**Background**

A rental firm hires out equipment for moving machine tools and presses inside factories. A machine is jacked up and set on three skates, two of which are unpowered followers that the firm already owns. It needs the third: a battery-driven, radio-controlled load moving skate that pulls and steers. Hirers are often untrained, and units come back dirty and knocked about.

**Goals**

- Carry 10 t, and move 20 t together with the followers.
- Climb a 2% slope with 20 t, and hold there without power.
- Change direction on the spot under a standing machine, with 10 t on dry concrete.
- Travel at 8 to 12 m/min flat out, so that people can walk beside the load.
- Work for 3 hours on a charge.
- Obey an operator who stands 10 m away, and stop if the signal is lost.

**Constraints**

- The load face stands 165 mm above the floor, to match the followers, and is at least 250 mm across.
- At most 700 mm wide and 800 mm long as it drives.
- At most 170 kg complete, with means for lifting it by hand or sling.
- The energy store comes off for charging as one load of at most 30 kg. It is a 48 V store, for the firm's chargers of 54.6 V and 15 A.
- At least 10 mm of clearance under the lowest steel with 10 t aboard.
- Floors carry concrete dust, swarf and oil.
- Depot staff must be able to change a worn roller with hand tools, without cutting or welding.
- 300 units a year, at a cost to make of no more than 6,000 euros each.

The designer's answer:

## What 20 t asks of the drive

I take rolling resistance as 2% of the weight. On a 2% slope, 20 t then needs 196 kN × 0.04 = 7.8 kN of pull. At about 10 m/min that is 1.3 kW at the floor.

Turning is harder. Four rollers with a 180 mm axle pitch and a 441 mm track scrub sideways when the skate spins. With friction 0.6, the scrub moment is 0.6 × 98.1 kN × 0.09 m = 5.3 kN m. Each side must push with 5.3 / 0.441 = 12 kN, or 810 N m on rollers of 67.5 mm radius. This sizes the motors.

Two 1,000 W motors at 3,000 rpm give 3.18 N m each. Through 128:1 at 88% that is 360 N m a side, and 1,080 N m at three times the rated current. The pull is 2 × 360 / 0.0675 = 10.7 kN rated and 32 kN at the peak. Motors of 750 W would peak at 810 N m, with nothing left for rolling.

## Main choices

| Choice | Taken | Weighed against it | Why that loses |
|---|---|---|---|
| Rollers | Four, 135 × 90 mm, driven in pairs | Two on one axis, 135 mm wide at the width limit | Little scrub, but 369 N/mm of tread against 277, and the skate tips about the axis |
| Swivel | Needle thrust bearing | Plain disc, friction 0.1 | Adds 98 kN × 0.1 × 0.09 m = 0.88 kN m, so a spin needs 945 N m a side; with rolling added that nears the 1,080 peak |
| Final drive | Spur gears | 3/4 inch simplex chain | The peak puts 24 kN on a 90 mm sprocket; the chain breaks at about 29 kN |
| Battery | Box pinned to the frame | Bay in a longer frame | Pack, panel and switchgear would not come away in one lift with one plug |
| Frame | Laser-cut plate, welded | Steel casting | Needs a pattern, and its bores still need machining; at 300 a year the cost aim decides |

## Two gearmotors below a 165 mm load face

The load plate is 17 mm thick and lies on a 7 mm thrust bearing. The deck's underside is at 137 mm. Each gearbox is 105 mm across and stands between 29 and 134 mm above the floor. At axle height it would reach down to 15 mm, so the pinion sits 14 mm above the axles.

The motors reach 210 mm inwards from webs that stand 232 mm apart. They therefore lie crosswise, one at the front and one at the rear, each partly in a window of the end wall. A 6 mm doubler shuts the window.

A 64:1 planetary gearbox, good for 200 N m lasting and 600 N m peak, drives the pinion through a 27 mm square. Its case is held by a motor plate dowelled to the web.

## A gear train that drives both rollers

A module 3 pinion of 15 teeth drives the 30 teeth of the nearer roller. An idler of 30 carries the drive on to the other. At the peak the pinion's tooth force is 1,080 / 0.045 = 24 kN, or 25.5 kN along the line of action. It runs midway between two drawn-cup bearings, so each takes 12.8 kN. A static rating of 40 kN gives a factor of 3.1.

The web, end walls, a 3 mm pan and a 2 mm shield close each train against swarf. The gear tips come down to 19.5 mm above the floor, the pan's underside to 15 mm.

## Rollers, axles and frame

Each roller bears (10,000 + 151) × 9.81 / 4 = 24.9 kN. It runs on two needle bearings on a standing 35 mm axle. The nearer roller's axle is the worst. At peak torque, shared evenly by both rollers, pinion and idler push its hub with up to 24 + 12 = 36 kN, on top of the floor's load, and the web takes about 39 kN. Under the inner bearing that gives 39 kN × 28.5 mm = 1.1 kN m, or about 265 MPa before side scrub.

Standing, each axle puts about 16 kN into the side wall, 0.15 m outside the web. An end wall thus carries 2.4 kN m. Wall and doubler together have a second moment of 1.34 × 10⁶ mm⁴ at the window, so the edge sees about 100 MPa. Without the doubler it would be about 150.

The load plate is 290 mm across. A centre pin in a bronze bush passes the pull, and the needles carry the weight. An acetal ring, 0.3 mm below the plate's rim, keeps dirt out and catches a load that stands off centre.

A sling can hang a skate of 170 kg on two of the four handles, at 834 N each. I size them for four times that with the sling at 45 degrees: 3.34 kN upwards and as much inwards, 80 mm above the hinge line. The handle then leans on the side wall's edge, 25 mm above that line, and its two lugs hold 3.34 × 55 / 25 = 7.35 kN. Each lug stands 44 mm beside the place where the bar leans, so the bar is bent by 7.35 / 2 × 44 = 162 N m, or 166 with the upward pull's 37 at right angles. That is 290 MPa in an 18 mm bar of S355, which yields at 345; a 14 mm bar would see about 610. The bar's butt weld lies between the lugs and bears all of this, so its ends are bevelled and welded right through. The lugs, of 10 mm bar, see at most about 250 MPa, and their welds less.

## A battery box that never carries the machine

The pack holds 48 V × 60 Ah = 2.9 kWh. The box rides on two casters and pitches on two 8 mm pins, from 6 degrees nose down to 20 nose up, so humps don't load the casters with the machine. Saddles line up the holes while the pins go in.

## Pieces and processes

| Pieces | Material | Process and what it asks |
|---|---|---|
| Deck, walls, webs, ribs, tie plates, doublers | S355, 6 to 12 mm | Laser, then welded in a jig; each web's seats are finished in one set-up first, so gear centres don't depend on welding |
| Fork plates, saddles, box lugs and their feet | S355, 6 mm | Laser, welded |
| Bearing boss | S355 | Turned; milled with the ring's seat after welding |
| Handles and their lugs | S355 bar, 18 and 10 mm | Bent, the lugs hot; welded |
| Axles, idler pins, hubs, gears | 16MnCr5 | Turned, gears hobbed, case hardened, ground |
| Wheel cores; treads | S355; TPU | Turned; moulded on |
| Pinion brackets; motor plates | S355 | Milled; laser with finished bores |
| Load plate, centre pin | C45 | Turned, milled |
| Keepers, retainer | S355, 6 mm | Laser |
| Thrust washers; slide ring | Phosphor bronze; acetal | Laser; ring faced to 3 mm |
| Pans, shields, covers, box, lid, straps | DC01, 2 and 3 mm | Laser, folded where needed |
| Driver plate | Aluminium 5052-H32, 2 mm | Laser |
| Hitch pins | Stainless 304 bar | Bent |
| Control board; battery pads; transmitter's mat | FR4; foam; EPDM | Etched and assembled; cut; cut |

Gearmotors, bearings, battery, driver, casters, latches, hinges and radio are bought.

## Wiring and stopping

One harness runs from a keyed plug on the box, through grommets, to the motor driver between the ribs. Each motor has one lead for phases, sensors and brake. The stop button opens the supply of both brakes, the contactor and the driver's enable input. Spring-applied 4 N m brakes close when the signal or the power fails. They hold 2 × 4 × 128 / 0.0675 = 15 kN at the floor, against 3.9 kN for 20 t on 2%.

## Building it and changing a roller

1. Weld the frame, mill the swivel seats and paint.
2. With the deck down, fit pinions, then roll each roller and idler into mesh. Pack with grease and close the pans.
3. Fit gearmotors, swivel, driver and covers.
4. Pin on the finished box and plug it in.

To change a roller, unscrew the pan and the axle's keeper, swing the handle up, draw the axle outwards and lower the roller with its hub.

## Check against the brief

| Target | Verdict |
|---|---|
| Carry 10 t | Missed by estimate. Local yield above the window is estimated from about 78 kN, below the 98 kN payload. The end walls need thicker, taller doublers, still to be worked out and at some cost in weight; then the first frame gets a proof load |
| Move 20 t, climb 2% | Drive met by calculation: 7.8 kN needed, 10.7 rated |
| Hold without power | Met by calculation: 15 kN against 3.9 |
| Turn on the spot | To be tested. By this sum, with rolling added, the drives stall above a friction of about 0.75; a tread that grips harder needs stronger drives |
| 8 to 12 m/min | Met: 3,000 / 128 × π × 0.135 m = 9.9 |
| 3 hours | To be tested. 650 W on the level at 75% efficiency gives 3.3 h |
| 10 m control, stop on lost signal | To be tested; the aerial stands free on the box's end |
| Load face | Met unloaded: 165 mm high, 288 across inside its chamfer, against 250 |
| Width, length | Met: 618 mm of 700 with the handles hanging, and 723 mm of 800 |
| 170 kg, with lifting means | Weight to be checked again: the 151 kg estimate leaves 19 kg for the stronger frame. Lifting means met by calculation: two of the four handles bear four times the pull of a sling at 45 degrees, at 290 MPa against 345 |
| Energy store | 48 V met: 13 cells in series charge to 13 × 4.2 = 54.6 V, through a socket rated for the charger's 15 A; the filled box is estimated at 24 kg, to be weighed |
| Clearance | To be tested under load. Unloaded it is 14 mm under the caster forks and 15 under the pans |
| Dust and oil | To be tested. Gears are enclosed, but the motors are open from below and need proven seals or a pan of their own. The box's fan draws air in through bare slots, which need a filter that isn't in the model yet |
| Roller change | To be tested. It takes only screws and sliding fits, but the nearer roller must roll out between pinion and idler |
| Cost | Not costed. All pieces and the welding must be priced at 300 a year against the 6,000 euros before release. Welded plate, folded sheet and catalogue gearboxes serve it |

Of these points I accept only the brakes' lack of a hand release. The first two must be designed out, and the other two settled before release:

- The rollers bear about twice what catalogue castors of this size are rated for, so moves must be slow and short. Hirers won't keep to that, so the tread needs a compound proved at 24.9 kN through 3 hours' driving; a harder one may cost grip.
- A 5 mm step can put the whole load on two diagonal rollers and bring the frame to yield. Hirers may not bridge such steps with plates, so the strengthened frame must bear this case too without yielding, and each roller's axle and tread must stand the doubled load of 49.8 kN.
- If only the farther roller of a side grips at peak torque, the load on its idler's pin doubles to 48 kN, and the gears push the nearer hub with 48 kN instead of 36. The pin, its nut's preload and the nearer axle must be worked out for this, and then it is to be tested.
- The brakes have no hand release; a dead skate is freed by jacking the load.
- The supplier must confirm the pinion bearings' 40 kN.

I have yet to put the frame and tread changes into the model that follows. Both hold up its release, since each keeps a load from coming down.

design.py (build123d, millimetres) builds the pieces and their assembly, and ends with product, the parts list, where each made piece names the folder of its shop programs. Its other words: bodies: what moves as one, the first standing still; joins: how the copies of a body hold; joints: a tree, each at 0 in the pose drawn; stops: copies that meet at the end of a range; couples: gears, screws, belts and cables; rolls: how it runs on the floor; cables: drawn only; order: each copy with the way it comes from, and how far; show: about six seconds of the product at work; along: threaded on before the wire is fixed; beside: lies by the product; carries: the load of its use; yearly: how many are made in a year; spec: the ratings, loads, sizes and flows of such a product; drives: what moves each axis; tools: tool points with their payload; unit: two parts of one bought reducer or screw. Part 1 of 3:

FILE: design.py
"""Radio-controlled electric machinery skate, 10 t carried and 20 t moved."""

from math import acos, asin, atan2, cos, degrees, hypot, pi, radians, sin, sqrt, tan

from build123d import *


# Welded frame
FRAME_W, FRAME_L, FRAME_TOP = 560, 420, 137
DECK_T, PLATE_T, LUG_T, LEAD_IN = 10, 12, 6, 0.8
SIDE_BOTTOM, END_BOTTOM, SIDE_FLAT = 33, 48, 330
DECK_W, DECK_SETBACK, BEAD_R, BEAD_RISE = 320, 6, 7, 2
SEAM_R, SEAM_PROUD, SEAM_Z, SEAM_L, LUG_FILLET, RIPPLE = 5, 2.5, 90, 72, 4, 8
WEB_T, WEB_X = 12, 116
KEEL_Z, KEEL_HALF, KEEL_END = 26, 176, 220  # the end walls reach down to shut the gear cases
WINDOW_H, DOUBLER, DOUBLER_Z = 76, (270, 94), 79  # a gearmotor lies in each end wall's window, behind a doubler
WINDOW_GAP = 1.5  # the window's ends stand back, so that the motor plate lies on the web alone
RIB_Y, RIB_BOTTOM, RIB_SCREW_X = 44, 35, 72
HARNESS_AT, CABLE_HOLE_D, GROMMET_BORE = (-96, 62), 28, 22  # the leads' lugs and signal plugs pass the grommets
HARNESS_RIB_AT, HARNESS_LANE = (36, 88), (-81, 106)  # the harness runs over the front motor's plug, and passes the rib clear of its welded ends
TIE_X, TIE_L, TIE_ARM = 140, 240, 96
WALL_X, WALL_Y, WEB_FACE = FRAME_W / 2 - PLATE_T, FRAME_L / 2 - PLATE_T, WEB_X + WEB_T
DECK_TOP, BEAD_Y = FRAME_TOP + DECK_T, 2 * DECK_SETBACK - BEAD_R - FRAME_L / 2

# Sheet metal, and the cover strips over the rollers
SHEET, BEND_R = 2, 2
BEND_LAND = 1.5  # a slanted cut ends this far from a bend
EDGE_BREAK = 0.3  # on every cut edge that a hand meets: small pieces are tumbled, heavy plates chamfered on the mill, large sheets brushed
COVER_W, COVER_LIP, COVER_SCREW_X = 119, 9, 220
COVER_Y, COVER_SCREW_Y = FRAME_L / 2 + BEND_R + SHEET / 2, FRAME_L / 2 - PLATE_T / 2
COVER_LINE = [(-COVER_Y, FRAME_TOP + SHEET - COVER_LIP), (-COVER_Y, FRAME_TOP + SHEET / 2), (COVER_Y, FRAME_TOP + SHEET / 2), (COVER_Y, FRAME_TOP + SHEET - COVER_LIP)]

# Handles
HANDLE_BAR, HANDLE_R, HANDLE_STRAIGHT, HANDLE_SEAM, HANDLE_Z = 18, 40, 58, 0.5, 112  # sized for a slanted sling on two handles
EYE_BAR, EYE_R, EYE_LEG, EYE_PITCH = 10, 14.5, 9.5, 44
HANDLE_X = FRAME_W / 2 + EYE_LEG

# Rollers and their standing axles
ROLLER_D, ROLLER_W, TREAD_T, TREAD_EDGE = 135, 90, 7.5, 3
AXLE_Y, AXLE_Z = 90, ROLLER_D / 2
AXLE_D, SPIGOT_D, RUN_PLAY, END_PLAY = 35, 30, 0.04, 1
WALL_BORE = AXLE_D + 0.2  # takes up what the frame draws in its welding jig
RACEWAY_D = AXLE_D - 0.06  # the pressed wheel closes the needles' seat by 0.03
NOSE_D, NOSE_FLAT, NOSE_PLAY = 30, 12, 0.4
AXLE_X = WEB_X + 1
AXLE_SHOULDERS, AXLE_L = (WEB_FACE - AXLE_X, FRAME_W / 2 - NOSE_PLAY - AXLE_X), FRAME_W / 2 + LUG_T - AXLE_X
KEEPER_R, KEEPER_TAIL_R, KEEPER_ARM = 26, 13, 39
WASHER_D, WASHER_BORE, WASHER_T = 64, 35.4, 2
NEEDLE_D, NEEDLE_W, SEAL_W = 45, 30, 4  # seats for NK 35/30 and G 35x45x4
NEEDLE_SEAT_D = NEEDLE_D - 0.04  # pressed in
HUB_X = WEB_FACE + WASHER_T + END_PLAY / 2
HUB_L = WALL_X - WASHER_T - END_PLAY / 2 - HUB_X
HUB_D, HUB_PRESS, HUB_BORE, COLLAR_D, HUB_SEAT = 68, 0.05, 38, 70, 35
WHEEL_KEY, WHEEL_KEY_SUNK, WHEEL_KEYWAY = (20, 12, 45), 7.5, 4.9  # DIN 6885 A
CORE_GROOVES, CORE_GROOVE_PITCH, CORE_GROOVE_W, CORE_GROOVE_DEPTH = 5, 16, 3, 2  # they key the tread against side scrub
CORE_D, WHEEL_X = ROLLER_D - 2 * TREAD_T, HUB_X + HUB_L - ROLLER_W

# Final drive: the pinion turns the nearer roller, and the idler carries the drive to the other one
MODULE, PRESSURE_ANGLE, BACKLASH, GEAR_W = 3, 20, 0.2, 30
PINION_TEETH, PINION_SHIFT, ROLLER_TEETH, IDLER_TEETH, PINION_RISE = 15, 0.25, 30, 30, 12
PINION_REACH = MODULE * ((PINION_TEETH + ROLLER_TEETH) / 2 + PINION_SHIFT)
PINION_Y, PINION_Z = -AXLE_Y - PINION_REACH * cos(radians(PINION_RISE)), AXLE_Z + PINION_REACH * sin(radians(PINION_RISE))
PINION_TURN = 180 / PINION_TEETH - PINION_RISE * (1 + ROLLER_TEETH / PINION_TEETH)
SQUARE, SQUARE_PLAY, SQUARE_D, SQUARE_L, PINION_COLLAR_D = 27, 0.1, 34, 20, 38.5  # ISO 5211 square: 66 MPa on its flats at rated torque, 200 at the peak
CUP_D, CUP_W, CUP_FLOOR = 42, 12, 1.5  # seats for full-complement drawn cups FY-3512 and MFY-3512 (ISO 3245), one on each side of the pinion's teeth
CUP_SEAT_D = CUP_D - 0.03  # pressed in
BRIDGE_SPAN, BRACKET_H, LEG_SPAN, LEG_T, LEG_L, LEG_SCREW_PITCH = (-40, 29), 92, (-33, 17), 16, 34, 34
BRACKET_DOWEL_D, BRACKET_DOWEL_L, BRACKET_DOWEL_SUNK, DOWEL_FIT = 8, 35, 15, 0.02
IDLER_SPIGOT_D, IDLER_HEAD_D, IDLER_HEAD_T, IDLER_FLATS = 25, 44, 5, 41
STUD_D, STUD_PITCH, STUD_L, STUD_RELIEF_D, STUD_RELIEF_W = 20, 1.5, 25, 17.6, 3

# Gear cases: web, pan and shield shut the gears in with their grease
PAN_T, PAN_Z, PAN_FLAT, PAN_RAMP_END, PAN_GAP, PAN_SCREW_X = 3, 18, 120, 180, 0.5, (135, 162)
CASE_X, SHIELD_TOP, SHIELD_GAP, SHIELD_HORN = WEB_FACE + LEG_L + CUP_W, FRAME_TOP - PLATE_T - 1, 1.5, 55
PAN_KINK = PAN_T / 2 * tan(atan2(KEEL_Z - PAN_Z, PAN_RAMP_END - PAN_FLAT) / 2)
PAN_RIGHT = [(PAN_FLAT + PAN_KINK, PAN_Z - PAN_T / 2), (PAN_RAMP_END + PAN_KINK, KEEL_Z - PAN_T / 2), (FRAME_L / 2, KEEL_Z - PAN_T / 2)]
PAN_LINE = [(-y, z) for y, z in reversed(PAN_RIGHT)] + PAN_RIGHT

# Gearmotor: planetary gearbox of the 105 frame with a hollow output, on a plate that is its torque arm
GEARHEAD_D, GEARHEAD_L, GEARHEAD_RATIO, GEARHEAD_PCD, PILOT_D = 105, 86, 64, 80, 52
MOUNT_T, MOUNT_FLAT, MOUNT_SCREW_Y, MOUNT_SCREW_PITCH, MOUNT_EDGE = 10, 48, -82, 52, 13
MOTOR_RPM, MOTOR_PCD, MOTOR_FLANGE, MOTOR_BACK, MOTOR_TAIL = 3000, 96, 8, 179, 210
GEARHEAD_BACK, MOTOR_SOCKET_AT = MOUNT_T + GEARHEAD_L, (58, 163)

# Load plate and swivel
LOAD_D, LOAD_T, LOAD_TOP, LOAD_EDGE = 290, 17, 165, 1
GROOVE_FIRST, GROOVE_PITCH, GROOVES, GROOVE_DEPTH = 58, 12, 7, 1.2
SLOT_L, SLOT_W, SLOT_R, SLOT_TURN = 28, 11, 94, -27
SLOT_DEPTH, LOAD_HUB_H, LOAD_STEP_D = 6, 1.5, 228
THRUST_BORE, THRUST_D, THRUST_H, THRUST_RING = 160, 200, 7, 1  # seats for AXK 160200 between two AS 160200
THRUST_GUIDE_D, THRUST_SEAT_D = THRUST_BORE - 0.4, THRUST_D + 1  # both washers lie free
SLIDE_D, SLIDE_BORE, SLIDE_T, SLIDE_GAP = 276, 228.6, 3, 0.3  # the ring keeps dirt out, and bears a load that stands outside the needles
SLIDE_SEAT_D, SLIDE_SEAT_BORE, SLIDE_SUNK = 278, 226, 1  # its seat is milled with the needles' groove after welding; seat and plate's underside stay bare, greased
PIN_D, PIN_PLAY, PIN_RECESS, PIN_THREAD, PIN_LIFT = 60, 0.25, 4, 14, 1.5  # the pin's play lets the plate lean onto that ring
PIN_PCD, PIN_CBORE_D, PIN_CBORE_DEPTH, LOAD_THREAD = 38, 11, 8.5, 8  # four M6 cap screws hold the pin square to the plate against the pull
DOWEL_D, DOWEL_HOLE_D, DOWEL_L, DOWEL_R, DOWEL_SUNK, DOWEL_HOLE_L = 6, 6.2, 20, 21, 14, 7
BOSS_D, BOSS_SPIGOT_D, BOSS_Z = 214, 210, 120
BUSH_D, BUSH_L, RETAINER_D = 65, 25, 76
LOAD_BOTTOM = LOAD_TOP - LOAD_T
LOAD_RELIEF, THRUST_Z = DECK_TOP - SLIDE_SUNK + SLIDE_T + SLIDE_GAP - LOAD_BOTTOM, LOAD_BOTTOM - THRUST_H
PIN_TOP, PIN_Z = LOAD_BOTTOM - LOAD_HUB_H + PIN_RECESS, BOSS_Z - PIN_LIFT

# Battery box
BOX_W, BOX_BACK, BOX_FRONT, BOX_BOTTOM, BOX_TOP = 560, -258, -495, 36, 150
STEP_Y, SHELF_Z, END_X = -432, 68, 264
LID_BACK, LID_BACK_EDGE, LID_FOLD, LID_LIP_EDGE, LID_SLOPE, LID_GAP = -252, 136, 113, 97, 40, 1.2
NOTCH_HALF, NOTCH_TOP_HALF, NOTCH_DEPTH = 130, 113, 14
RECESS, RECESS_HALF, CHEEK_ANGLE = 10, 112, 30
FRONT_TOP, PANEL_TOP, SKIRT_HALF, SKIRT_BOTTOM, PANEL_BOTTOM = 110, 119.5, 220, 58, 54
LEDGE_HALF, LEDGE_Z = 102, 47
PANEL_Z, BUTTON_X, KEY_X, DISPLAY_X, PANEL_HOLE_D, DISPLAY_CUT = 90, 87, 52, -15, 19.4, (54, 30)
FAN_AT, FAN_PITCH, VENT_RADII, VENT_SLOT, VENT_SPOKE = (-453, 100), 40, (7.5, 12.5, 17.5, 22.5), 3, 3
INLET_AT, CHARGE_AT = (-295, 105), (-458, 102)
FLOOR_Z, SHELF_TOP, PANEL_Y = BOX_BOTTOM + SHEET, SHELF_Z + SHEET, BOX_FRONT + RECESS
CHEEK_HALF = RECESS_HALF + RECESS / tan(radians(CHEEK_ANGLE))
LID_FRONT = BOX_FRONT - LID_GAP - SHEET
LID_RIDGE = LID_FRONT + (BOX_TOP - LID_FOLD) / tan(radians(LID_SLOPE))
HALF = SHEET / 2
TRAY_LINE = [(BOX_BACK - HALF, BOX_TOP - SHEET - 1), (BOX_BACK - HALF, BOX_BOTTOM + HALF), (STEP_Y + HALF, BOX_BOTTOM + HALF), (STEP_Y + HALF, SHELF_Z + HALF), (BOX_FRONT + SHEET, SHELF_Z + HALF)]
LID_LINE = [(LID_BACK - HALF, LID_BACK_EDGE), (LID_BACK - HALF, BOX_TOP - HALF), (LID_RIDGE + HALF * tan(radians(LID_SLOPE / 2)), BOX_TOP - HALF),
            (LID_FRONT + HALF, LID_FOLD - HALF * tan(radians(45 - LID_SLOPE / 2))), (LID_FRONT + HALF, LID_LIP_EDGE)]
CHEEK_SHIFT = HALF * tan(radians(CHEEK_ANGLE / 2))
FRONT_RIGHT = [(RECESS_HALF + CHEEK_SHIFT, PANEL_Y + HALF), (CHEEK_HALF + CHEEK_SHIFT, BOX_FRONT + HALF), (BOX_W / 2, BOX_FRONT + HALF)]
FRONT_LINE = [(-x, y) for x, y in reversed(FRONT_RIGHT)] + FRONT_RIGHT
LEDGE_LINE = [(PANEL_Y + HALF, PANEL_BOTTOM), (PANEL_Y + HALF, LEDGE_Z + HALF), (BOX_FRONT, LEDGE_Z + HALF)]

CASTER_X, CASTER_Y, CASTER_TRAIL, CASTER_D, CASTER_W, CASTER_HOLES = 255, -471, 15, 42, 20, (35, 26)
LATCH_X, LATCH_SCREW_PITCH, LATCH_SCREW_Z, BAIL_PIVOT, BAIL_BAR, BAIL_WIRE = 181, 31, 64, (80, 8.5), (105, 6.5), 2.5
HINGE_X, HINGE_Y, HINGE_Z, HINGE_STUD_PITCH, HINGE_STUD_DROP = (150, 0, -150), -255, 132.5, 22, 14  # flush studs leave the wall smooth toward the battery
FLAP_T, FLAP_HOLE_D, FLAP_SCREW_PITCH, FLAP_SCREW_RISE = 3, 3.5, 26, 8.5  # the hinges are screwed on after the powder is baked

# Coupling of box and frame
HITCH_Y, HITCH_Z, HITCH_D, HITCH_HOLE_D, HITCH_BEND_X, HITCH_R, HITCH_GRIP = -231, 84, 8, 8.8, 275, 12, 44
HITCH_TIP_X, HITCH_TAPER, CLIP_X, CLIP_HOLE_D, FORK_X, FORK_GAP, FORK_R, FORK_RISE = 218, 2.5, 228.3, 2.5, 230, 12, 12, 22
HITCH_DROOP, HITCH_LIFT, HEEL_RISE, LUG_FOOT, LUG_FOOT_AT = 6, 20, 28, (38, 76), (249, 80)  # the frame's own edge meets the floor before the box has risen so far
HITCH_REACH, LUG_X = -FRAME_L / 2 - HITCH_Y, FORK_X + LUG_T + FORK_GAP / 2
LUG_NOSE_R, SADDLE_DROP, SADDLE_W, SADDLE_LIP = HITCH_REACH - 0.5, HITCH_REACH - 0.2, 30, 16  # on its saddle and against the wall, a lug has its hole in line
HITCH_NOTCH_X, HITCH_NOTCH_W = HITCH_BEND_X - HITCH_D / 2 - 0.5, HITCH_D + 0.6
TO_BEAD = (FRAME_TOP + BEAD_RISE - HINGE_Z, BEAD_Y - HINGE_Y)  # the open lid leans on the deck's front, well past its dead centre
LID_OPEN = 180 - degrees(atan2(*TO_BEAD) + asin((BOX_TOP - HINGE_Z + BEAD_R) / hypot(*TO_BEAD)))

# Inside the box
BATTERY, BATTERY_AT = (482, 163, 102), (0, -345)  # 13 x 12 cells 21700 of 5 Ah stand in 8 staggered rows of 20 at 22.5 pitch, under their BMS
PAD_T, PAD_FITTED = 6, 4  # each strap squeezes a strip of foam by a third
STRAP_W, STRAP_PITCH, STRAP_FOOT, STRAP_GAP = 25, 80, 20, 2
STRAP_LEG, STRAP_SCREW = BATTERY[0] / 2 + STRAP_GAP + HALF, BATTERY[0] / 2 + STRAP_GAP + STRAP_FOOT - 7
STRAP_RIGHT = [(STRAP_LEG, PAD_FITTED + BATTERY[2] + HALF), (STRAP_LEG, HALF), (STRAP_LEG - HALF + STRAP_FOOT, HALF)]
STRAP_LINE = [(-x, z) for x, z in reversed(STRAP_RIGHT)] + STRAP_RIGHT
FUSE_AT, FUSE_PITCH, CONTACTOR_AT, CONTACTOR_PITCH, CONVERTER_AT, CONVERTER_PITCH = (-195, -460), 50, (-132, -456), 50, (-20, -448), 80
FOOT_T, RESISTOR_AT, RESISTOR_PITCH, RECEIVER_AT = 4, (68, -442), 44, (-200, 90)
SOCKET_AT, SOCKET_D, SOCKET_HOLE_D, AERIAL_AT, AERIAL_HOLE_D = (-345, 108), 28, 28.4, (-415, 84), 6.5  # both on the left end
BOARD, BOARD_AT, BOARD_HOLES, BOARD_HOLE_D, STANDOFF_L = (112, 44, 1.6), (166, -459), (102, 34), 3.2, 10
BOARD_Z = SHELF_Z + STANDOFF_L
BOARD_PLUGS = {"J1": (-49, 0), "J2": (-38, -15), "J3": (-8, 15), "J4": (2, 15), "J5": (-26, -15), "J6": (38, -15), "J7": (21.75, -15), "J8": (37, 15), "J9": (20.75, 15)}
CLINCH_HOLE_D, LATCH_NUT_HOLE_D, STANDOFF_HOLE_D, FAN_STUD_D, HINGE_STUD_D = 5.4, 4.2, 4.2, 3, 4  # for self-clinching M4 and M3 fasteners

# Motor driver, between the ribs on a plate that cools it and shuts the bay
DRIVER, DRIVER_HOLES, DRIVER_LEAD_Y, DRIVER_INLET_Y = (150, 80, 38), (164, 60), 13, -32

# Transmitter on its mat
MAT, MAT_AT, REMOTE_AT, REMOTE_TURN, REMOTE_LEAN = (186, 165, 2), (427, -258), (429, -295, 6), 5, 25
STICK_X, STICK_Y, KEYPAD_X, SCREEN_Y, SWITCH_X, SWITCH_Y = 39, 74, 32, 25, 38, 104
TOGGLES, TRIMS = ((49.5, 110.5), (37.6, 114)), ((16.5, 60, 0), (33, 49.5, 90))

ON, UNDER = (Align.CENTER, Align.CENTER, Align.MIN), (Align.CENTER, Align.CENTER, Align.MAX)


def grid(centre, pitch):
    """The four corners of a hole pattern."""
    return [(centre[0] + u * pitch[0] / 2, centre[1] + v * pitch[1] / 2) for u in (1, -1) for v in (1, -1)]


def pair(centre, pitch):
    """Two holes side by side."""
    return [(centre[0] + u * pitch / 2, centre[1]) for u in (1, -1)]


CASTER_SCREWS = [p for s in (1, -1) for p in grid((s * CASTER_X, CASTER_Y), CASTER_HOLES)]
STRAP_SCREWS = grid(BATTERY_AT, (2 * STRAP_SCREW, STRAP_PITCH))
DRIVER_SCREWS, BOARD_SCREWS = grid((0, 0), DRIVER_HOLES), grid(BOARD_AT, BOARD_HOLES)
SHELF_SCREWS = pair(FUSE_AT, FUSE_PITCH) + pair(CONTACTOR_AT, CONTACTOR_PITCH) + pair(CONVERTER_AT, CONVERTER_PITCH) + pair(RESISTOR_AT, RESISTOR_PITCH)
RIB_SCREWS, PAN_SCREWS = grid((0, 0), (2 * RIB_SCREW_X, 2 * RIB_Y + PLATE_T)), [(x, s * COVER_SCREW_Y) for s in (1, -1) for x in PAN_SCREW_X]
PIN_SCREWS = grid((0, 0), (PIN_PCD / sqrt(2), PIN_PCD / sqrt(2)))
# Round the pinion's axis
BRACKET_SCREWS, BRACKET_DOWELS = grid((sum(LEG_SPAN) / 2, 0), (LEG_SCREW_PITCH, BRACKET_H - LEG_T)), [(sum(LEG_SPAN) / 2, s * (BRACKET_H - LEG_T) / 2) for s in (1, -1)]
GEARHEAD_HOLES, MOTOR_HOLES = [grid((0, 0), (pcd / sqrt(2), pcd / sqrt(2))) for pcd in (GEARHEAD_PCD, MOTOR_PCD)]
MOUNT_SCREWS = [(MOUNT_SCREW_Y - PINION_Y, AXLE_Z + s * MOUNT_SCREW_PITCH / 2 - PINION_Z) for s in (1, -1)]
HINGE_STUDS = [p for x in HINGE_X for p in pair((x, HINGE_Z - HINGE_STUD_DROP), HINGE_STUD_PITCH)]
FLAP_SCREWS = [p for x in HINGE_X for p in pair((x, HINGE_Z + FLAP_SCREW_RISE), FLAP_SCREW_PITCH)]
LATCH_SCREWS = [p for s in (1, -1) for p in pair((s * LATCH_X, LATCH_SCREW_Z), LATCH_SCREW_PITCH)]
FAN_STUDS = grid(FAN_AT, (FAN_PITCH, FAN_PITCH))
PANEL_HOLES = [(-BUTTON_X, PANEL_Z), (BUTTON_X, PANEL_Z), (KEY_X, PANEL_Z)]


# ---------------------------------------------------------------- sketches that several pieces share

def outline(points, plane=Plane.XY):
    """A face through these corners; a third number rounds that corner."""
    face = Face(Wire.make_polygon([p[:2] for p in points]))
    for x, y, r in (p for p in points if len(p) == 3):
        face = face.fillet_2d(r, [min(face.vertices(), key=lambda v: hypot(v.X - x, v.Y - y))])
    return plane * face


def turned(points):
    """The half section (radius, z) of a round piece."""
    return outline(points, Plane.XZ)


def folded(line, plane, sheet=SHEET, bend_r=BEND_R):
    """The section of sheet that is bent at the corners of its middle line."""
    ways = [atan2(b[1] - a[1], b[0] - a[0]) for a, b in zip(line, line[1:])]
    faces = {1: [], -1: []}
    for (x, y), before, after in zip(line, ways[:1] + ways, ways + ways[-1:]):
        bend = (after - before + pi) % (2 * pi) - pi
        for side, points in faces.items():
            reach, way = side * sheet / 2 / cos(bend / 2), before + bend / 2
            radius = [bend_r if side * bend > 0 else bend_r + sheet] if bend else []
            points.append((x - reach * sin(way), y + reach * cos(way), *radius))
    return outline(faces[1] + faces[-1][::-1], plane)


def cut_rim(part, sheet=SHEET):
    """The square edges between the two faces of a folded sheet and its cut rim, without those of its round holes."""
    normals = {}
    for face in part.faces():
        for edge in face.edges():
            normals.setdefault(edge, []).append(face.normal_at(edge @ 0.5))
    across = lambda edge: edge.geom_type == GeomType.LINE and abs(edge.length - sheet) < 0.001
    return [edge for edge, (a, *b) in normals.items() if b and a.get_angle(b[0]) > 45 and not edge.is_closed and not across(edge)]


def tip_d(teeth, shift=0):
    return MODULE * (teeth + 2 + 2 * shift)


def gear_section(teeth, z=0, shift=0):
    """Involute spur teeth, the first one centred on +x."""
    pitch, angle = MODULE * teeth / 2, radians(PRESSURE_ANGLE)
    base, root, tip = pitch * cos(angle), pitch + (shift - 1.25) * MODULE, tip_d(teeth, shift) / 2
    involute = lambda r: tan(acos(base / r)) - acos(base / r)
    half = lambda r: ((pi + 4 * shift * tan(angle)) * MODULE - BACKLASH) / (4 * pitch) + involute(pitch) - involute(max(r, base))
    at = lambda r, a: Vector(r * cos(a), r * sin(a), z)
    radii, step, edges = [base + (tip - base) * (k / 5) ** 1.5 for k in range(6)], 2 * pi / teeth, []
    for a in (k * step for k in range(teeth)):
        up, down = [at(r, a - half(r)) for r in radii], [at(r, a + half(r)) for r in reversed(radii)]
        edges += [Edge.make_line(at(root, a - half(base)), up[0]), Edge.make_spline(up), Edge.make_three_point_arc(up[-1], at(tip, a), down[0]),
                  Edge.make_spline(down), Edge.make_line(down[-1], at(root, a + half(base))),
                  Edge.make_three_point_arc(at(root, a + half(base)), at(root, a + step / 2), at(root, a + step - half(base)))]
    return Face(Wire(edges))


def vent(centre):
    """The ring slots of a fan grille, parted by a cross."""
    with BuildSketch() as slots:
        for r in reversed(VENT_RADII):
            Circle(r + VENT_SLOT / 2)
            Circle(r - VENT_SLOT / 2, mode=Mode.SUBTRACT)
        for turn in (0, 90):
            Rectangle(3 * VENT_RADII[-1], VENT_SPOKE, rotation=turn, mode=Mode.SUBTRACT)
    return Pos(*centre) * slots.sketch


def tapped(d, pitch, thread, spare=4):
    """Half section (radius, depth) of a blind tapped hole, from its mouth to the drill's point."""
    core, drilled = (d - pitch) / 2, thread + spare * pitch
    return [(d / 2, 0), (d / 2, thread), (core, thread), (core, drilled), (0, drilled + 0.6 * core)]


def tapped_bore(at, along, d, pitch, thread, spare=4):
    """The room of a blind tapped hole that goes in at this point."""
    with BuildPart() as bore:
        revolve(turned([(0, 0), *tapped(d, pitch, thread, spare)]))
    return Plane(at, z_dir=along) * bore.part


def rippled(r, length):
    """The half section of a weld bead along x."""
    crown = [(k * RIPPLE / 2 - length / 2, r - 0.1 * r * (k % 2)) for k in range(2 * length // RIPPLE + 1)]
    return outline([(-length / 2, 0), *crown, (length / 2, 0)])


def pan_edge(end, lift=0):
    """The lower edge of a plate that follows the gear pan."""
    right = [(PAN_FLAT, PAN_Z + lift), (PAN_RAMP_END, KEEL_Z + lift), (end, KEEL_Z + lift)]
    return [(-y, z) for y, z in reversed(right)] + right


def by_pinion(places):
    """Places round the pinion's axis, as they lie on the web."""
    return [(PINION_Y + u, PINION_Z + v) for u, v in places]


def sink_d(d):
    """The countersink for ISO 10642."""
    return round(2.24 * d, 2)


# ---------------------------------------------------------------- frame

def make_deck():
    with BuildPart() as deck:
        with BuildSketch():
            with Locations((0, DECK_SETBACK / 2)):
                RectangleRounded(DECK_W, FRAME_L - DECK_SETBACK, 2)
            Circle(BOSS_SPIGOT_D / 2 + 0.25, mode=Mode.SUBTRACT)
        extrude(amount=DECK_T)
        with BuildSketch(Plane.XY.offset(DECK_T)):  # seat of the slide ring
            Circle(SLIDE_SEAT_D / 2)
            Circle(SLIDE_SEAT_BORE / 2, mode=Mode.SUBTRACT)
        extrude(amount=-SLIDE_SUNK, mode=Mode.SUBTRACT)
    return deck.part


def make_deck_bead():  # the weld along the deck's front is left proud; its ripples are evenly spaced
    with BuildPart() as bead:
        revolve(rippled(BEAD_R, DECK_W), Axis.X)
        with Locations((0, BEAD_R - DECK_SETBACK, -BEAD_RISE)):
            Box(DECK_W, 2 * BEAD_R, 3 * BEAD_R, align=(Align.CENTER, Align.MAX, Align.MIN), mode=Mode.INTERSECT)
    return bead.part


def make_corner_bead():  # the weld between side wall and end wall is left proud too, with even ripples
    with BuildPart() as bead:
        revolve(rippled(SEAM_R, SEAM_L), Axis.X)
        split(bisect_by=Plane.XY.offset(SEAM_R - SEAM_PROUD), keep=Keep.TOP)
    return bead.part


def make_lug_bead():  # the fillet round the foot of a handle lug
    with BuildPart() as bead:
        revolve(turned([(EYE_BAR / 2, 0), (EYE_BAR / 2 + LUG_FILLET, 0), (EYE_BAR / 2 + LUG_FILLET, 0.5), (EYE_BAR / 2 + 0.5, LUG_FILLET), (EYE_BAR / 2, LUG_FILLET)]))
    return bead.part


def make_side_wall():
    with BuildPart() as wall:
        extrude(outline([(-WALL_Y, FRAME_TOP), (-WALL_Y, END_BOTTOM), (-SIDE_FLAT / 2, SIDE_BOTTOM), (SIDE_FLAT / 2, SIDE_BOTTOM), (WALL_Y, END_BOTTOM), (WALL_Y, FRAME_TOP)]), PLATE_T, dir=(0, 0, 1))
        with Locations(*pair((0, AXLE_Z), 2 * AXLE_Y)):
            Hole(WALL_BORE / 2)
            with Locations((0, 0, PLATE_T)):
                Cone(WALL_BORE / 2, WALL_BORE / 2 + LEAD_IN, LEAD_IN, align=UNDER, mode=Mode.SUBTRACT)
        with Locations(*pair((0, AXLE_Z), 2 * (AXLE_Y + KEEPER_ARM))):
            Hole(10 / 2)
    return wall.part


COVER_THREAD, PAN_THREAD = 13, 12
WALL_TAPS = [((s * COVER_SCREW_X, FRAME_TOP, PLATE_T / 2), (0, -1, 0), 5, 0.8, COVER_THREAD) for s in (1, -1)] + [
    ((s * x, KEEL_Z, PLATE_T / 2), (0, 1, 0), 6, 1, PAN_THREAD) for s in (1, -1) for x in PAN_SCREW_X]
RIB_TAPS = [((s * RIB_SCREW_X, RIB_BOTTOM, PLATE_T / 2), (0, 1, 0), 6, 1, PAN_THREAD) for s in (1, -1)]
RIB_HOLES = [(WEB_X - MOTOR_SOCKET_AT[1], PINION_Z), HARNESS_RIB_AT]


def make_end_wall():  # its keel and window
    right = [(KEEL_HALF, KEEL_Z), (KEEL_END, END_BOTTOM), (FRAME_W / 2, END_BOTTOM), (FRAME_W / 2, FRAME_TOP)]
    with BuildPart() as wall:
        extrude(outline(right + [(-x, z) for x, z in reversed(right)]), PLATE_T, dir=(0, 0, 1))
        with BuildSketch():
            with Locations((0, PINION_Z)):
                RectangleRounded(2 * (WEB_X + WINDOW_GAP), WINDOW_H, 2)
        extrude(amount=PLATE_T, mode=Mode.SUBTRACT)
        for tap in WALL_TAPS:
            add(tapped_bore(*tap), mode=Mode.SUBTRACT)
    return wall.part


def make_rear_doubler():
    with BuildPart() as doubler:
        with BuildSketch():
            with Locations((0, DOUBLER_Z)):
                RectangleRounded(*DOUBLER, 8)
        extrude(amount=LUG_T)
    return doubler.part


def make_front_doubler():
    with BuildPart() as doubler:
        add(make_rear_doubler())
        with Locations(HARNESS_AT):
            Hole(CABLE_HOLE_D / 2)
    return doubler.part


WEB_SEATS = [((-AXLE_Y, AXLE_Z), SPIGOT_D), ((AXLE_Y, AXLE_Z), SPIGOT_D), ((0, AXLE_Z), IDLER_SPIGOT_D), ((PINION_Y, PINION_Z), CUP_SEAT_D)]


def make_inner_web():  # welded on its roller side only, so that the motor plate lies flat on the other
    with BuildPart() as web:
        extrude(outline([(-WALL_Y, FRAME_TOP), *pan_edge(WALL_Y, PAN_GAP), (WALL_Y, FRAME_TOP)]), WEB_T, dir=(0, 0, 1))
        for at, d in WEB_SEATS:
            with Locations((*at, WEB_T)):
                Hole(d / 2)
                Cone(d / 2, d / 2 + LEAD_IN, LEAD_IN, align=UNDER, mode=Mode.SUBTRACT)
        with Locations(*by_pinion(BRACKET_DOWELS)):
            Hole((BRACKET_DOWEL_D + DOWEL_FIT) / 2)
        with Locations(*by_pinion(MOUNT_SCREWS)):
            Hole(10 / 2)
        with Locations(*[Pos(*at) * Rot(180, 0, 0) for at in by_pinion(BRACKET_SCREWS)]):
            CounterSinkHole(9 / 2, sink_d(8) / 2, counter_sink_angle=90)
    return web.part


def make_cross_rib():  # the boss lies in its notch; the second hole serves in the front rib only
    notch = round(sqrt((BOSS_D / 2) ** 2 - RIB_Y ** 2) + 1)
    with BuildPart() as rib:
        with BuildSketch():
            with Locations((0, (FRAME_TOP + RIB_BOTTOM) / 2)):
                Rectangle(2 * WEB_X, FRAME_TOP - RIB_BOTTOM)
            with Locations((0, BOSS_Z)):
                Rectangle(2 * notch, FRAME_TOP - BOSS_Z, align=(Align.CENTER, Align.MIN), mode=Mode.SUBTRACT)
            with Locations(*RIB_HOLES):
                Circle(CABLE_HOLE_D / 2, mode=Mode.SUBTRACT)
        extrude(amount=PLATE_T)
        for tap in RIB_TAPS:
            add(tapped_bore(*tap), mode=Mode.SUBTRACT)
    return rib.part


def make_tie_plate():  # ties the side wall to the deck against the side thrust of steering, and bears the cover strip
    right = [(0, TIE_L / 2), (CASE_X - TIE_X, TIE_L / 2), (CASE_X - TIE_X, TIE_ARM / 2, 4), (WALL_X - TIE_X, TIE_ARM / 2)]
    with BuildPart() as tie:
        extrude(outline(right + [(p[0], -p[1], *p[2:]) for p in reversed(right)]), PLATE_T, dir=(0, 0, 1))
    return tie.part


BOSS_H, BOSS_SHOULDER, BOSS_FLOOR, BOSS_PAD = DECK_TOP - BOSS_Z, FRAME_TOP - BOSS_Z, THRUST_Z - BOSS_Z, LOAD_BOTTOM - LOAD_HUB_H - 1 - BOSS_Z
BOSS_OUTSIDE = [(BOSS_SPIGOT_D / 2 - 1, BOSS_H), (BOSS_SPIGOT_D / 2, BOSS_H - 1), (BOSS_SPIGOT_D / 2, BOSS_SHOULDER), (BOSS_D / 2, BOSS_SHOULDER)]
BOSS_MOUTH = [(THRUST_SEAT_D / 2 + 0.8, BOSS_H), (THRUST_SEAT_D / 2, BOSS_H - 0.8)]
BOSS_BORE = [(BUSH_D / 2 + 1, BOSS_PAD), (BUSH_D / 2, BOSS_PAD - 1), (BUSH_D / 2, 0)]


def make_bearing_boss():  # welded from below; its groove holds the needles' grease, which is renewed by lifting the load plate
    groove = [(THRUST_SEAT_D / 2, BOSS_FLOOR), (THRUST_GUIDE_D / 2, BOSS_FLOOR), (THRUST_GUIDE_D / 2, BOSS_PAD)]
    with BuildPart() as boss:
        revolve(turned([*BOSS_OUTSIDE, (BOSS_D / 2, 0), *reversed(BOSS_MOUTH + groove + BOSS_BORE)]))
    return boss.part


def make_fork_plate():
    with BuildPart() as plate:
        extrude(outline([(-FORK_R, -SADDLE_DROP), (HITCH_REACH, -SADDLE_DROP), (HITCH_REACH, FORK_RISE), (-FORK_R, FORK_R, FORK_R)]), LUG_T, dir=(0, 0, 1))
        Hole(HITCH_HOLE_D / 2)
    return plate.part


def make_saddle():  # the floor of a fork: it bears the box while its pin goes in or out
    with BuildPart() as saddle:
        extrude(outline([(-SADDLE_W / 2, -SADDLE_LIP, 3), (SADDLE_W / 2, -SADDLE_LIP, 3), (SADDLE_W / 2, HITCH_REACH), (-SADDLE_W / 2, HITCH_REACH)]), LUG_T, dir=(0, 0, 1))
    return saddle.part


def make_handle():  # its ends are bevelled and butt welded right through, between the lugs, where the bar is bent most; the seam is drawn open and square
    end, gap, drop = HANDLE_STRAIGHT / 2, HANDLE_SEAM / 2, 2 * HANDLE_R
    with BuildPart() as handle:
        with BuildLine():
            Line((gap, 0), (end, 0))
            ThreePointArc((end, 0), (end + HANDLE_R, -HANDLE_R), (end, -drop))
            Line((end, -drop), (-end, -drop))
            ThreePointArc((-end, -drop), (-end - HANDLE_R, -HANDLE_R), (-end, 0))
            Line((-end, 0), (-gap, 0))
        with BuildSketch(Plane.YZ.offset(gap)):
            Circle(HANDLE_BAR / 2)
        sweep()
    return handle.part


def make_handle_lug():
    with BuildPart() as lug:
        with BuildLine():
            Line((-EYE_LEG, -EYE_R), (0, -EYE_R))
            ThreePointArc((0, -EYE_R), (EYE_R, 0), (0, EYE_R))
            Line((0, EYE_R), (-EYE_LEG, EYE_R))
        with BuildSketch(Plane((-EYE_LEG, -EYE_R, 0), z_dir=(1, 0, 0))):
            Circle(EYE_BAR / 2)
        sweep()
    return lug.part


def make_cover_strip(brushed=True):
    with BuildPart() as cover:
        extrude(folded(COVER_LINE, Plane.YZ.offset(FRAME_W / 2 - COVER_W)), COVER_W, dir=(1, 0, 0))
        with Locations((COVER_SCREW_X, COVER_SCREW_Y, FRAME_TOP), (COVER_SCREW_X, -COVER_SCREW_Y, FRAME_TOP)):
            Hole(5.5 / 2)
        if brushed:
            chamfer(cut_rim(cover.part), EDGE_BREAK)
    return cover.part


# ---------------------------------------------------------------- rollers and gears

def stepped(steps, chamfer=LEAD_IN):
    """Outline (radius, z) of a shaft from (diameter, from, to), each outer edge chamfered."""
    points = []
    for k, (d, start, end) in enumerate(steps):
        r = d / 2
        points += [(r - chamfer, start), (r, start + chamfer)] if k == 0 or steps[k - 1][0] < d else [(r, start)]
        points += [(r, end - chamfer), (r - chamfer, end)] if k == len(steps) - 1 or steps[k + 1][0] < d else [(r, end)]
    return points


AXLE_STEPS = [(SPIGOT_D - RUN_PLAY, 0, AXLE_SHOULDERS[0]), (RACEWAY_D, *AXLE_SHOULDERS), (NOSE_D, AXLE_SHOULDERS[1], AXLE_L)]


def make_axle():
    with BuildPart() as axle:
        revolve(turned([(0, 0), *stepped(AXLE_STEPS), (0, AXLE_L)]))
        with Locations((NOSE_FLAT, 0, AXLE_SHOULDERS[1])):  # the keeper holds this flat against turning
            Box(NOSE_D, NOSE_D, NOSE_D, align=(Align.MIN, Align.CENTER, Align.MIN), mode=Mode.SUBTRACT)
    return axle.part


def make_axle_keeper():
    lean = acos((KEEPER_R - KEEPER_TAIL_R) / KEEPER_ARM)
    with BuildPart() as keeper:
        with BuildSketch():
            with BuildLine():
                head = CenterArc((0, 0), KEEPER_R, degrees(lean), 360 - 2 * degrees(lean))
                tail = CenterArc((KEEPER_ARM, 0), KEEPER_TAIL_R, -degrees(lean), 2 * degrees(lean))
                Line(head @ 1, tail @ 0)
                Line(tail @ 1, head @ 0)
            make_face()
            with Locations((KEEPER_ARM, 0)):
                Circle(11 / 2, mode=Mode.SUBTRACT)
        extrude(amount=LUG_T)
        with BuildSketch():
            Circle((NOSE_D + NOSE_PLAY) / 2)
            split(bisect_by=Plane.YZ.offset(NOSE_FLAT + NOSE_PLAY / 2), keep=Keep.BOTTOM)
        extrude(amount=LUG_T, mode=Mode.SUBTRACT)
    return keeper.part


def ring(outside, bore, height):
    with BuildPart() as disc:
        Cylinder(outside / 2, height, align=ON)
        Hole(bore / 2)
    return disc.part


def make_thrust_washer():
    return ring(WASHER_D, WASHER_BORE, WASHER_T)


WHEEL_SEAT, WHEEL_KEY_Z = HUB_L - ROLLER_W, HUB_L - HUB_SEAT - WHEEL_KEY[2] / 2 - 2.5
HUB_OUTSIDE = [(COLLAR_D / 2, GEAR_W), (COLLAR_D / 2, WHEEL_SEAT), ((HUB_D + HUB_PRESS) / 2, WHEEL_SEAT), ((HUB_D + HUB_PRESS) / 2, HUB_L - 2), (HUB_D / 2 - 0.8, HUB_L)]
HUB_MOUTH = [(NEEDLE_SEAT_D / 2 + 0.8, 0), (NEEDLE_SEAT_D / 2, 0.8), (NEEDLE_SEAT_D / 2, HUB_SEAT), (HUB_BORE / 2, HUB_SEAT)]


def make_gear_hub():
    with BuildPart() as hub:
        extrude(gear_section(ROLLER_TEETH), GEAR_W, dir=(0, 0, 1))
        revolve(turned([(0, GEAR_W), *HUB_OUTSIDE, (0, HUB_L)]))
        revolve(turned([(0, 0), *HUB_MOUTH, *[(r, HUB_L - z) for r, z in reversed(HUB_MOUTH)], (0, HUB_L)]), mode=Mode.SUBTRACT)
        with BuildSketch(Plane.YZ.offset(HUB_D / 2 - WHEEL_KEY_SUNK)):
            with Locations((0, WHEEL_KEY_Z)):
                SlotOverall(WHEEL_KEY[2], WHEEL_KEY[0], rotation=90)
        extrude(amount=WHEEL_KEY[1], mode=Mode.SUBTRACT)
    return hub.part


CORE_GROOVE_Z = [ROLLER_W / 2 + (k - (CORE_GROOVES - 1) / 2) * CORE_GROOVE_PITCH for k in range(CORE_GROOVES)]
CORE_RIM = [(CORE_D / 2, 0), *[(CORE_D / 2 - depth * CORE_GROOVE_DEPTH, z + side * CORE_GROOVE_W / 2) for z in CORE_GROOVE_Z for depth, side in ((0, -1), (1, -1), (1, 1), (0, 1))], (CORE_D / 2, ROLLER_W)]


def make_wheel_core():  # its rim is grooved, knurled and primed for the tread
    with BuildPart() as core:
        revolve(turned([(HUB_D / 2, 0), *CORE_RIM, (HUB_D / 2, ROLLER_W)]))
        chamfer(core.edges().filter_by(GeomType.CIRCLE).filter_by(lambda e: e.radius < HUB_D / 2 + 1), 1)
        Box(HUB_D / 2 + WHEEL_KEYWAY, WHEEL_KEY[0], ROLLER_W, align=(Align.MIN, Align.CENTER, Align.MIN), mode=Mode.SUBTRACT)
    return core.part


def make_tread():
    with BuildPart() as tread:
        revolve(turned([(ROLLER_D / 2, 0, TREAD_EDGE), (ROLLER_D / 2, ROLLER_W, TREAD_EDGE), *reversed(CORE_RIM)]))
    return tread.part


IDLER_INSIDE = [(NEEDLE_SEAT_D / 2 + 0.5, GEAR_W), (NEEDLE_SEAT_D / 2, GEAR_W - 0.5), (NEEDLE_SEAT_D / 2, 0)]


def make_idler_gear():
    with BuildPart() as idler:
        extrude(gear_section(IDLER_TEETH), GEAR_W, dir=(0, 0, 1))
        revolve(turned([(0, GEAR_W), *IDLER_INSIDE, (0, 0)]), mode=Mode.SUBTRACT)
    return idler.part


IDLER_X, IDLER_WASHER_X = AXLE_X - STUD_L, HUB_X + GEAR_W + END_PLAY / 2
IDLER_SHOULDERS = (WEB_FACE - IDLER_X, IDLER_WASHER_X + WASHER_T - IDLER_X)
IDLER_PIN_L = IDLER_SHOULDERS[1] + IDLER_HEAD_T
IDLER_STEPS = [(STUD_D, 0, STUD_L), (IDLER_SPIGOT_D - RUN_PLAY, STUD_L, IDLER_SHOULDERS[0]), (AXLE_D - RUN_PLAY, *IDLER_SHOULDERS), (IDLER_HEAD_D, IDLER_SHOULDERS[1], IDLER_PIN_L)]


def make_idler_pin():  # its nut draws the shoulder onto the web with 80 kN, more than the teeth can prise off
    with BuildPart() as pin:
        revolve(turned([(0, 0), *stepped(IDLER_STEPS, 0.5), (0, IDLER_PIN_L)]))
        revolve(turned([(STUD_RELIEF_D / 2, STUD_L - STUD_RELIEF_W), (STUD_D, STUD_L - STUD_RELIEF_W), (STUD_D, STUD_L), (STUD_RELIEF_D / 2, STUD_L)]), mode=Mode.SUBTRACT)
        Box(IDLER_FLATS, IDLER_HEAD_D + 2, IDLER_PIN_L, align=ON, mode=Mode.INTERSECT)
    return pin.part


PINION_X = WEB_X - SQUARE_L
PINION_FACES, PINION_L = (HUB_X - PINION_X, HUB_X + GEAR_W - PINION_X), CASE_X - CUP_FLOOR - END_PLAY / 2 - PINION_X
PINION_COLLARS = (WEB_FACE + END_PLAY / 2 - PINION_X, WEB_FACE + LEG_L - END_PLAY / 2 - PINION_X)
PINION_STEPS = [(SQUARE_D, 0, SQUARE_L), (AXLE_D - RUN_PLAY, SQUARE_L, PINION_COLLARS[0]), (PINION_COLLAR_D, *PINION_COLLARS), (AXLE_D - RUN_PLAY, PINION_COLLARS[1], PINION_L)]


def make_pinion():  # cut on its own shaft, whose square end stands in the gearbox
    with BuildPart() as pinion:
        revolve(turned([(0, 0), *stepped(PINION_STEPS, 0.4), (0, PINION_L)]))
        extrude(gear_section(PINION_TEETH, PINION_FACES[0], PINION_SHIFT), GEAR_W, dir=(0, 0, 1))
        with BuildSketch():
            Circle(AXLE_D)
            Rectangle(SQUARE - SQUARE_PLAY, SQUARE - SQUARE_PLAY, mode=Mode.SUBTRACT)
        extrude(amount=SQUARE_L, mode=Mode.SUBTRACT)
    return pinion.part


BRACKET_THREAD, DOWEL_ROOM = 16, 3


def dowel_bore(at, along, d, depth):
    """The room of a blind reamed hole, with the drill's point."""
    with BuildPart() as bore:
        revolve(turned([(0, 0), (d / 2, 0), (d / 2, depth), (0, depth + 0.3 * d)]))
    return Plane(at, z_dir=along) * bore.part


def make_pinion_bracket():  # bears the pinion's outer journal
    with BuildPart() as bracket:
        with BuildSketch():
            with Locations(*BRACKET_DOWELS):
                Rectangle(LEG_SPAN[1] - LEG_SPAN[0], LEG_T)
        extrude(amount=LEG_L)
        with Locations((sum(BRIDGE_SPAN) / 2, 0, LEG_L)):
            Box(BRIDGE_SPAN[1] - BRIDGE_SPAN[0], BRACKET_H, CUP_W, align=ON)
        Hole(CUP_SEAT_D / 2)
        with Locations((0, 0, LEG_L + CUP_W)):
            Cone(CUP_SEAT_D / 2, CUP_SEAT_D / 2 + LEAD_IN, LEAD_IN, align=UNDER, mode=Mode.SUBTRACT)
        for at in BRACKET_SCREWS:
            add(tapped_bore(at, (0, 0, 1), 8, 1.25, BRACKET_THREAD), mode=Mode.SUBTRACT)
        for at in BRACKET_DOWELS:
            add(dowel_bore(at, (0, 0, 1), BRACKET_DOWEL_D - DOWEL_FIT, BRACKET_DOWEL_SUNK + DOWEL_ROOM), mode=Mode.SUBTRACT)
    return bracket.part


def make_motor_plate():  # the bracket's dowels centre it and take the torque; its two screws stand in the open lane beside the motor
    r, flat, (screw, top) = GEARHEAD_D / 2, MOUNT_FLAT / 2, MOUNT_SCREWS[0]
    with BuildPart() as plate:
        extrude(outline([(-r, -flat), (-flat, -r), (screw + MOUNT_EDGE, -r, 8), (screw + MOUNT_EDGE, top + MOUNT_EDGE, 8), (flat, r), (-flat, r), (-r, flat)]), MOUNT_T, dir=(0, 0, 1))
        Hole(PILOT_D / 2)
        with Locations(*BRACKET_DOWELS):
            Hole((BRACKET_DOWEL_D + DOWEL_FIT) / 2)
        with Locations(*MOUNT_SCREWS):
            Hole(11 / 2)
        with Locations(*[(u, v, MOUNT_T) for u, v in GEARHEAD_HOLES]):
            CounterSinkHole(11 / 2, sink_d(10) / 2, counter_sink_angle=90)
    return plate.part


def make_gear_pan(brushed=True):  # a skid under web and gears, with a ramp at each end
    with BuildPart() as pan:
        extrude(folded(PAN_LINE, Plane.YZ.offset(WEB_X), PAN_T, PAN_T), CASE_X - WEB_X, dir=(1, 0, 0))
        with Locations(*[(x, y, KEEL_Z) for x, y in PAN_SCREWS]):
            Hole(6.6 / 2)
        if brushed:
            chamfer(cut_rim(pan.part, PAN_T), EDGE_BREAK)
    return pan.part


def make_gear_shield():  # parts the gears from the treads; the wheels cover its notches, and the bracket fills its step
    end, step_y, step_z = WALL_Y - 1, PINION_Y + BRIDGE_SPAN[1] + 0.5, PINION_Z - BRACKET_H / 2 - 0.5
    with BuildPart() as shield:
        extrude(outline([*pan_edge(end), (end, SHIELD_TOP), (-AXLE_Y, SHIELD_TOP), (-AXLE_Y, SHIELD_HORN), (step_y, SHIELD_HORN), (step_y, step_z), (-end, step_z)]), SHEET, dir=(0, 0, 1))
        with BuildSketch():
            with Locations(*pair((0, (AXLE_Z + FRAME_TOP) / 2), 2 * AXLE_Y)):
                SlotCenterToCenter(FRAME_TOP - AXLE_Z, COLLAR_D + 2 * SHIELD_GAP, rotation=90)
        extrude(amount=SHEET, mode=Mode.SUBTRACT)
    return shield.part


def make_driver_plate():
    with BuildPart() as plate:
        with BuildSketch():
            RectangleRounded(2 * WEB_X - 4, 2 * (RIB_Y + PLATE_T) + 2, 6)
            for places, d in ((RIB_SCREWS, 6.6), (DRIVER_SCREWS, CLINCH_HOLE_D)):
                with Locations(*places):
                    Circle(d / 2, mode=Mode.SUBTRACT)
        extrude(amount=SHEET)
    return plate.part

# ---------------------------------------------------------------- load plate

GROOVE_RADII = [GROOVE_FIRST + k * GROOVE_PITCH for k in range(GROOVES)]
LOAD_RECESS = [(PIN_D / 2 + 0.4, -LOAD_HUB_H), (PIN_D / 2, 0.4 - LOAD_HUB_H), (PIN_D / 2, PIN_RECESS - LOAD_HUB_H)]
LOAD_UNDERSIDE = [(THRUST_GUIDE_D / 2 - 0.3, -LOAD_HUB_H), (THRUST_GUIDE_D / 2, 0.3 - LOAD_HUB_H), (THRUST_GUIDE_D / 2, 0), (LOAD_STEP_D / 2, 0), (LOAD_STEP_D / 2, LOAD_RELIEF)]
LOAD_TAPS = [((x, y, PIN_RECESS - LOAD_HUB_H), (0, 0, 1), 6, 1, LOAD_THREAD, 3) for x, y in PIN_SCREWS]  # blind, under the load face


def make_load_plate():
    with BuildPart() as plate:
        revolve(turned([(0, PIN_RECESS - LOAD_HUB_H), *reversed(LOAD_RECESS), *LOAD_UNDERSIDE, *stepped([(LOAD_D, LOAD_RELIEF, LOAD_T)], LOAD_EDGE), (0, LOAD_T)]))
        for r in GROOVE_RADII:
            revolve(turned([(r - GROOVE_DEPTH, LOAD_T), (r, LOAD_T - GROOVE_DEPTH), (r + GROOVE_DEPTH, LOAD_T)]), mode=Mode.SUBTRACT)
        with BuildSketch(Plane.XY.offset(LOAD_T)):
            with Locations((SLOT_R, 0)):
                SlotOverall(SLOT_L, SLOT_W, rotation=90)
        extrude(amount=-SLOT_DEPTH, mode=Mode.SUBTRACT)
        add(dowel_bore((DOWEL_R, 0, PIN_RECESS - LOAD_HUB_H), (0, 0, 1), DOWEL_HOLE_D, DOWEL_HOLE_L), mode=Mode.SUBTRACT)
        for tap in LOAD_TAPS:
            add(tapped_bore(*tap), mode=Mode.SUBTRACT)
        with Locations((0, 0, LOAD_T)):
            CounterSinkHole(6.6 / 2, sink_d(6) / 2, counter_sink_angle=90)
    return plate.part


PIN_L, PIN_JOURNAL_R, PIN_SPIGOT_R = PIN_TOP - PIN_Z, (PIN_D - PIN_PLAY) / 2, (PIN_D - 0.06) / 2
PIN_OUTSIDE = [(PIN_JOURNAL_R - LEAD_IN, 0), (PIN_JOURNAL_R, LEAD_IN), (PIN_JOURNAL_R, PIN_L - PIN_RECESS - 1), (PIN_SPIGOT_R, PIN_L - PIN_RECESS), (PIN_SPIGOT_R, PIN_L - 0.6), (PIN_SPIGOT_R - 0.6, PIN_L)]


def make_centre_pin():  # it centres the plate and passes the pull, and bears none of the load
    with BuildPart() as pin:
        revolve(turned([(5 / 2, 0), *PIN_OUTSIDE, (5 / 2, PIN_L)]))
        with Locations((0, 0, 0), (0, 0, PIN_L - PIN_THREAD)):
            Cylinder(6 / 2, PIN_THREAD, align=ON, mode=Mode.SUBTRACT)
        add(dowel_bore((DOWEL_R, 0, PIN_L), (0, 0, -1), DOWEL_D - DOWEL_FIT, DOWEL_SUNK + DOWEL_ROOM), mode=Mode.SUBTRACT)
        with Locations(*[Pos(*at) * Rot(180, 0, 0) for at in PIN_SCREWS]):
            CounterBoreHole(6.6 / 2, PIN_CBORE_D / 2, PIN_CBORE_DEPTH)
    return pin.part


def make_retainer():
    return ring(RETAINER_D, 6.6, LUG_T)


def make_slide_ring():
    return ring(SLIDE_D, SLIDE_BORE, SLIDE_T)


# ---------------------------------------------------------------- battery box

SHELF_NOTCH = [(x + CHEEK_SHIFT, y + HALF) for x, y in FRONT_RIGHT[:2]]
TRAY_HOLES = {"floor": [(STRAP_SCREWS, CLINCH_HOLE_D)], "shelf": [(CASTER_SCREWS + SHELF_SCREWS, CLINCH_HOLE_D), (BOARD_SCREWS, STANDOFF_HOLE_D)],
              "back": [(HINGE_STUDS, HINGE_STUD_D)]}


def make_tray(brushed=True):
    with BuildPart() as tray:
        extrude(folded(TRAY_LINE, Plane.YZ), BOX_W / 2, both=True)
        notch = SHELF_NOTCH + [(SHELF_NOTCH[1][0], BOX_FRONT)]
        extrude(outline(notch + [(-x, y) for x, y in reversed(notch)], Plane.XY.offset(SHELF_Z)), SHEET, dir=(0, 0, 1), mode=Mode.SUBTRACT)
        with BuildSketch(Plane.XY.offset(BOX_BOTTOM)):
            for places, d in TRAY_HOLES["floor"] + TRAY_HOLES["shelf"]:
                with Locations(*places):
                    Circle(d / 2)
        extrude(amount=SHELF_TOP - BOX_BOTTOM, mode=Mode.SUBTRACT)
        with BuildSketch(Plane.XZ.offset(-BOX_BACK)):
            for places, d in TRAY_HOLES["back"]:
                with Locations(*places):
                    Circle(d / 2)
            with Locations(*pair((0, HITCH_Z), BOX_W)):  # these notches keep the grips of the hitch pins level
                Rectangle(BOX_W - 2 * HITCH_NOTCH_X, HITCH_NOTCH_W)
        extrude(amount=SHEET, mode=Mode.SUBTRACT)
        if brushed:
            chamfer(cut_rim(tray.part), EDGE_BREAK)
    return tray.part


CHEEK_FLAT = RECESS / sin(radians(CHEEK_ANGLE)) - 2 * (BEND_R + HALF) * tan(radians(CHEEK_ANGLE / 2)) - 2 * BEND_LAND


def make_box_front(brushed=True):
    with BuildPart() as front:
        extrude(folded(FRONT_LINE, Plane.XY.offset(PANEL_BOTTOM)), PANEL_TOP - PANEL_BOTTOM, dir=(0, 0, 1))
        for s in (1, -1):
            middle = Vector(s * (FRONT_RIGHT[0][0] + FRONT_RIGHT[1][0]) / 2, (FRONT_RIGHT[0][1] + FRONT_RIGHT[1][1]) / 2, 0)
            along = Vector(s * cos(radians(CHEEK_ANGLE)), -sin(radians(CHEEK_ANGLE)), 0)
            cheek, near, far = Plane(middle, along, along.cross(Vector(0, 0, 1))), -CHEEK_FLAT / 2, CHEEK_FLAT / 2
            for inner, outer in ((PANEL_TOP, FRONT_TOP), (PANEL_BOTTOM, SKIRT_BOTTOM)):
                extrude(outline([(near, inner), (far, outer), (BOX_W / 2, outer), (BOX_W / 2, inner)], cheek), BOX_W / 4, both=True, mode=Mode.SUBTRACT)
        with BuildSketch(Plane.XZ.offset(-PANEL_Y - SHEET)):
            with Locations(*pair((0, SHELF_Z), BOX_W)):
                Rectangle(BOX_W - 2 * SKIRT_HALF, SHELF_Z, align=(Align.CENTER, Align.MAX))
            with Locations(*PANEL_HOLES):
                Circle(PANEL_HOLE_D / 2)
            with Locations((DISPLAY_X, PANEL_Z)):
                Rectangle(*DISPLAY_CUT)
            with Locations(*LATCH_SCREWS):
                Circle(LATCH_NUT_HOLE_D / 2)
        extrude(amount=RECESS + SHEET, mode=Mode.SUBTRACT)
        extrude(folded(LEDGE_LINE, Plane.YZ), LEDGE_HALF, both=True)
        if brushed:
            chamfer(cut_rim(front.part), EDGE_BREAK)
    return front.part


def box_end_outline():
    back, step, face, top = BOX_BACK - SHEET, STEP_Y + SHEET, BOX_FRONT + SHEET, BOX_TOP - SHEET
    ridge = LID_RIDGE + SHEET
    return outline([(back, top), (ridge, top), (face, top - (ridge - face) * tan(radians(LID_SLOPE))), (face, SHELF_TOP), (step, SHELF_TOP),
                    (step, FLOOR_Z, 2 * BEND_R), (back, FLOOR_Z, 2 * BEND_R)])


def make_fan_end():
    with BuildPart() as end:
        extrude(box_end_outline(), SHEET, dir=(0, 0, 1))
        extrude(vent(FAN_AT), SHEET, both=True, mode=Mode.SUBTRACT)
        with Locations(*FAN_STUDS):
            Hole(FAN_STUD_D / 2)
    return end.part


def make_inlet_end():
    with BuildPart() as end:
        extrude(box_end_outline(), SHEET, dir=(0, 0, 1))
        extrude(vent(INLET_AT), SHEET, both=True, mode=Mode.SUBTRACT)
        for at, d in ((CHARGE_AT, PANEL_HOLE_D), (SOCKET_AT, SOCKET_HOLE_D), (AERIAL_AT, AERIAL_HOLE_D)):
            with Locations(at):
                Hole(d / 2)
    return end.part


NOTCH_START = (BEND_R + SHEET) * tan(radians(45 - LID_SLOPE / 2)) + BEND_LAND
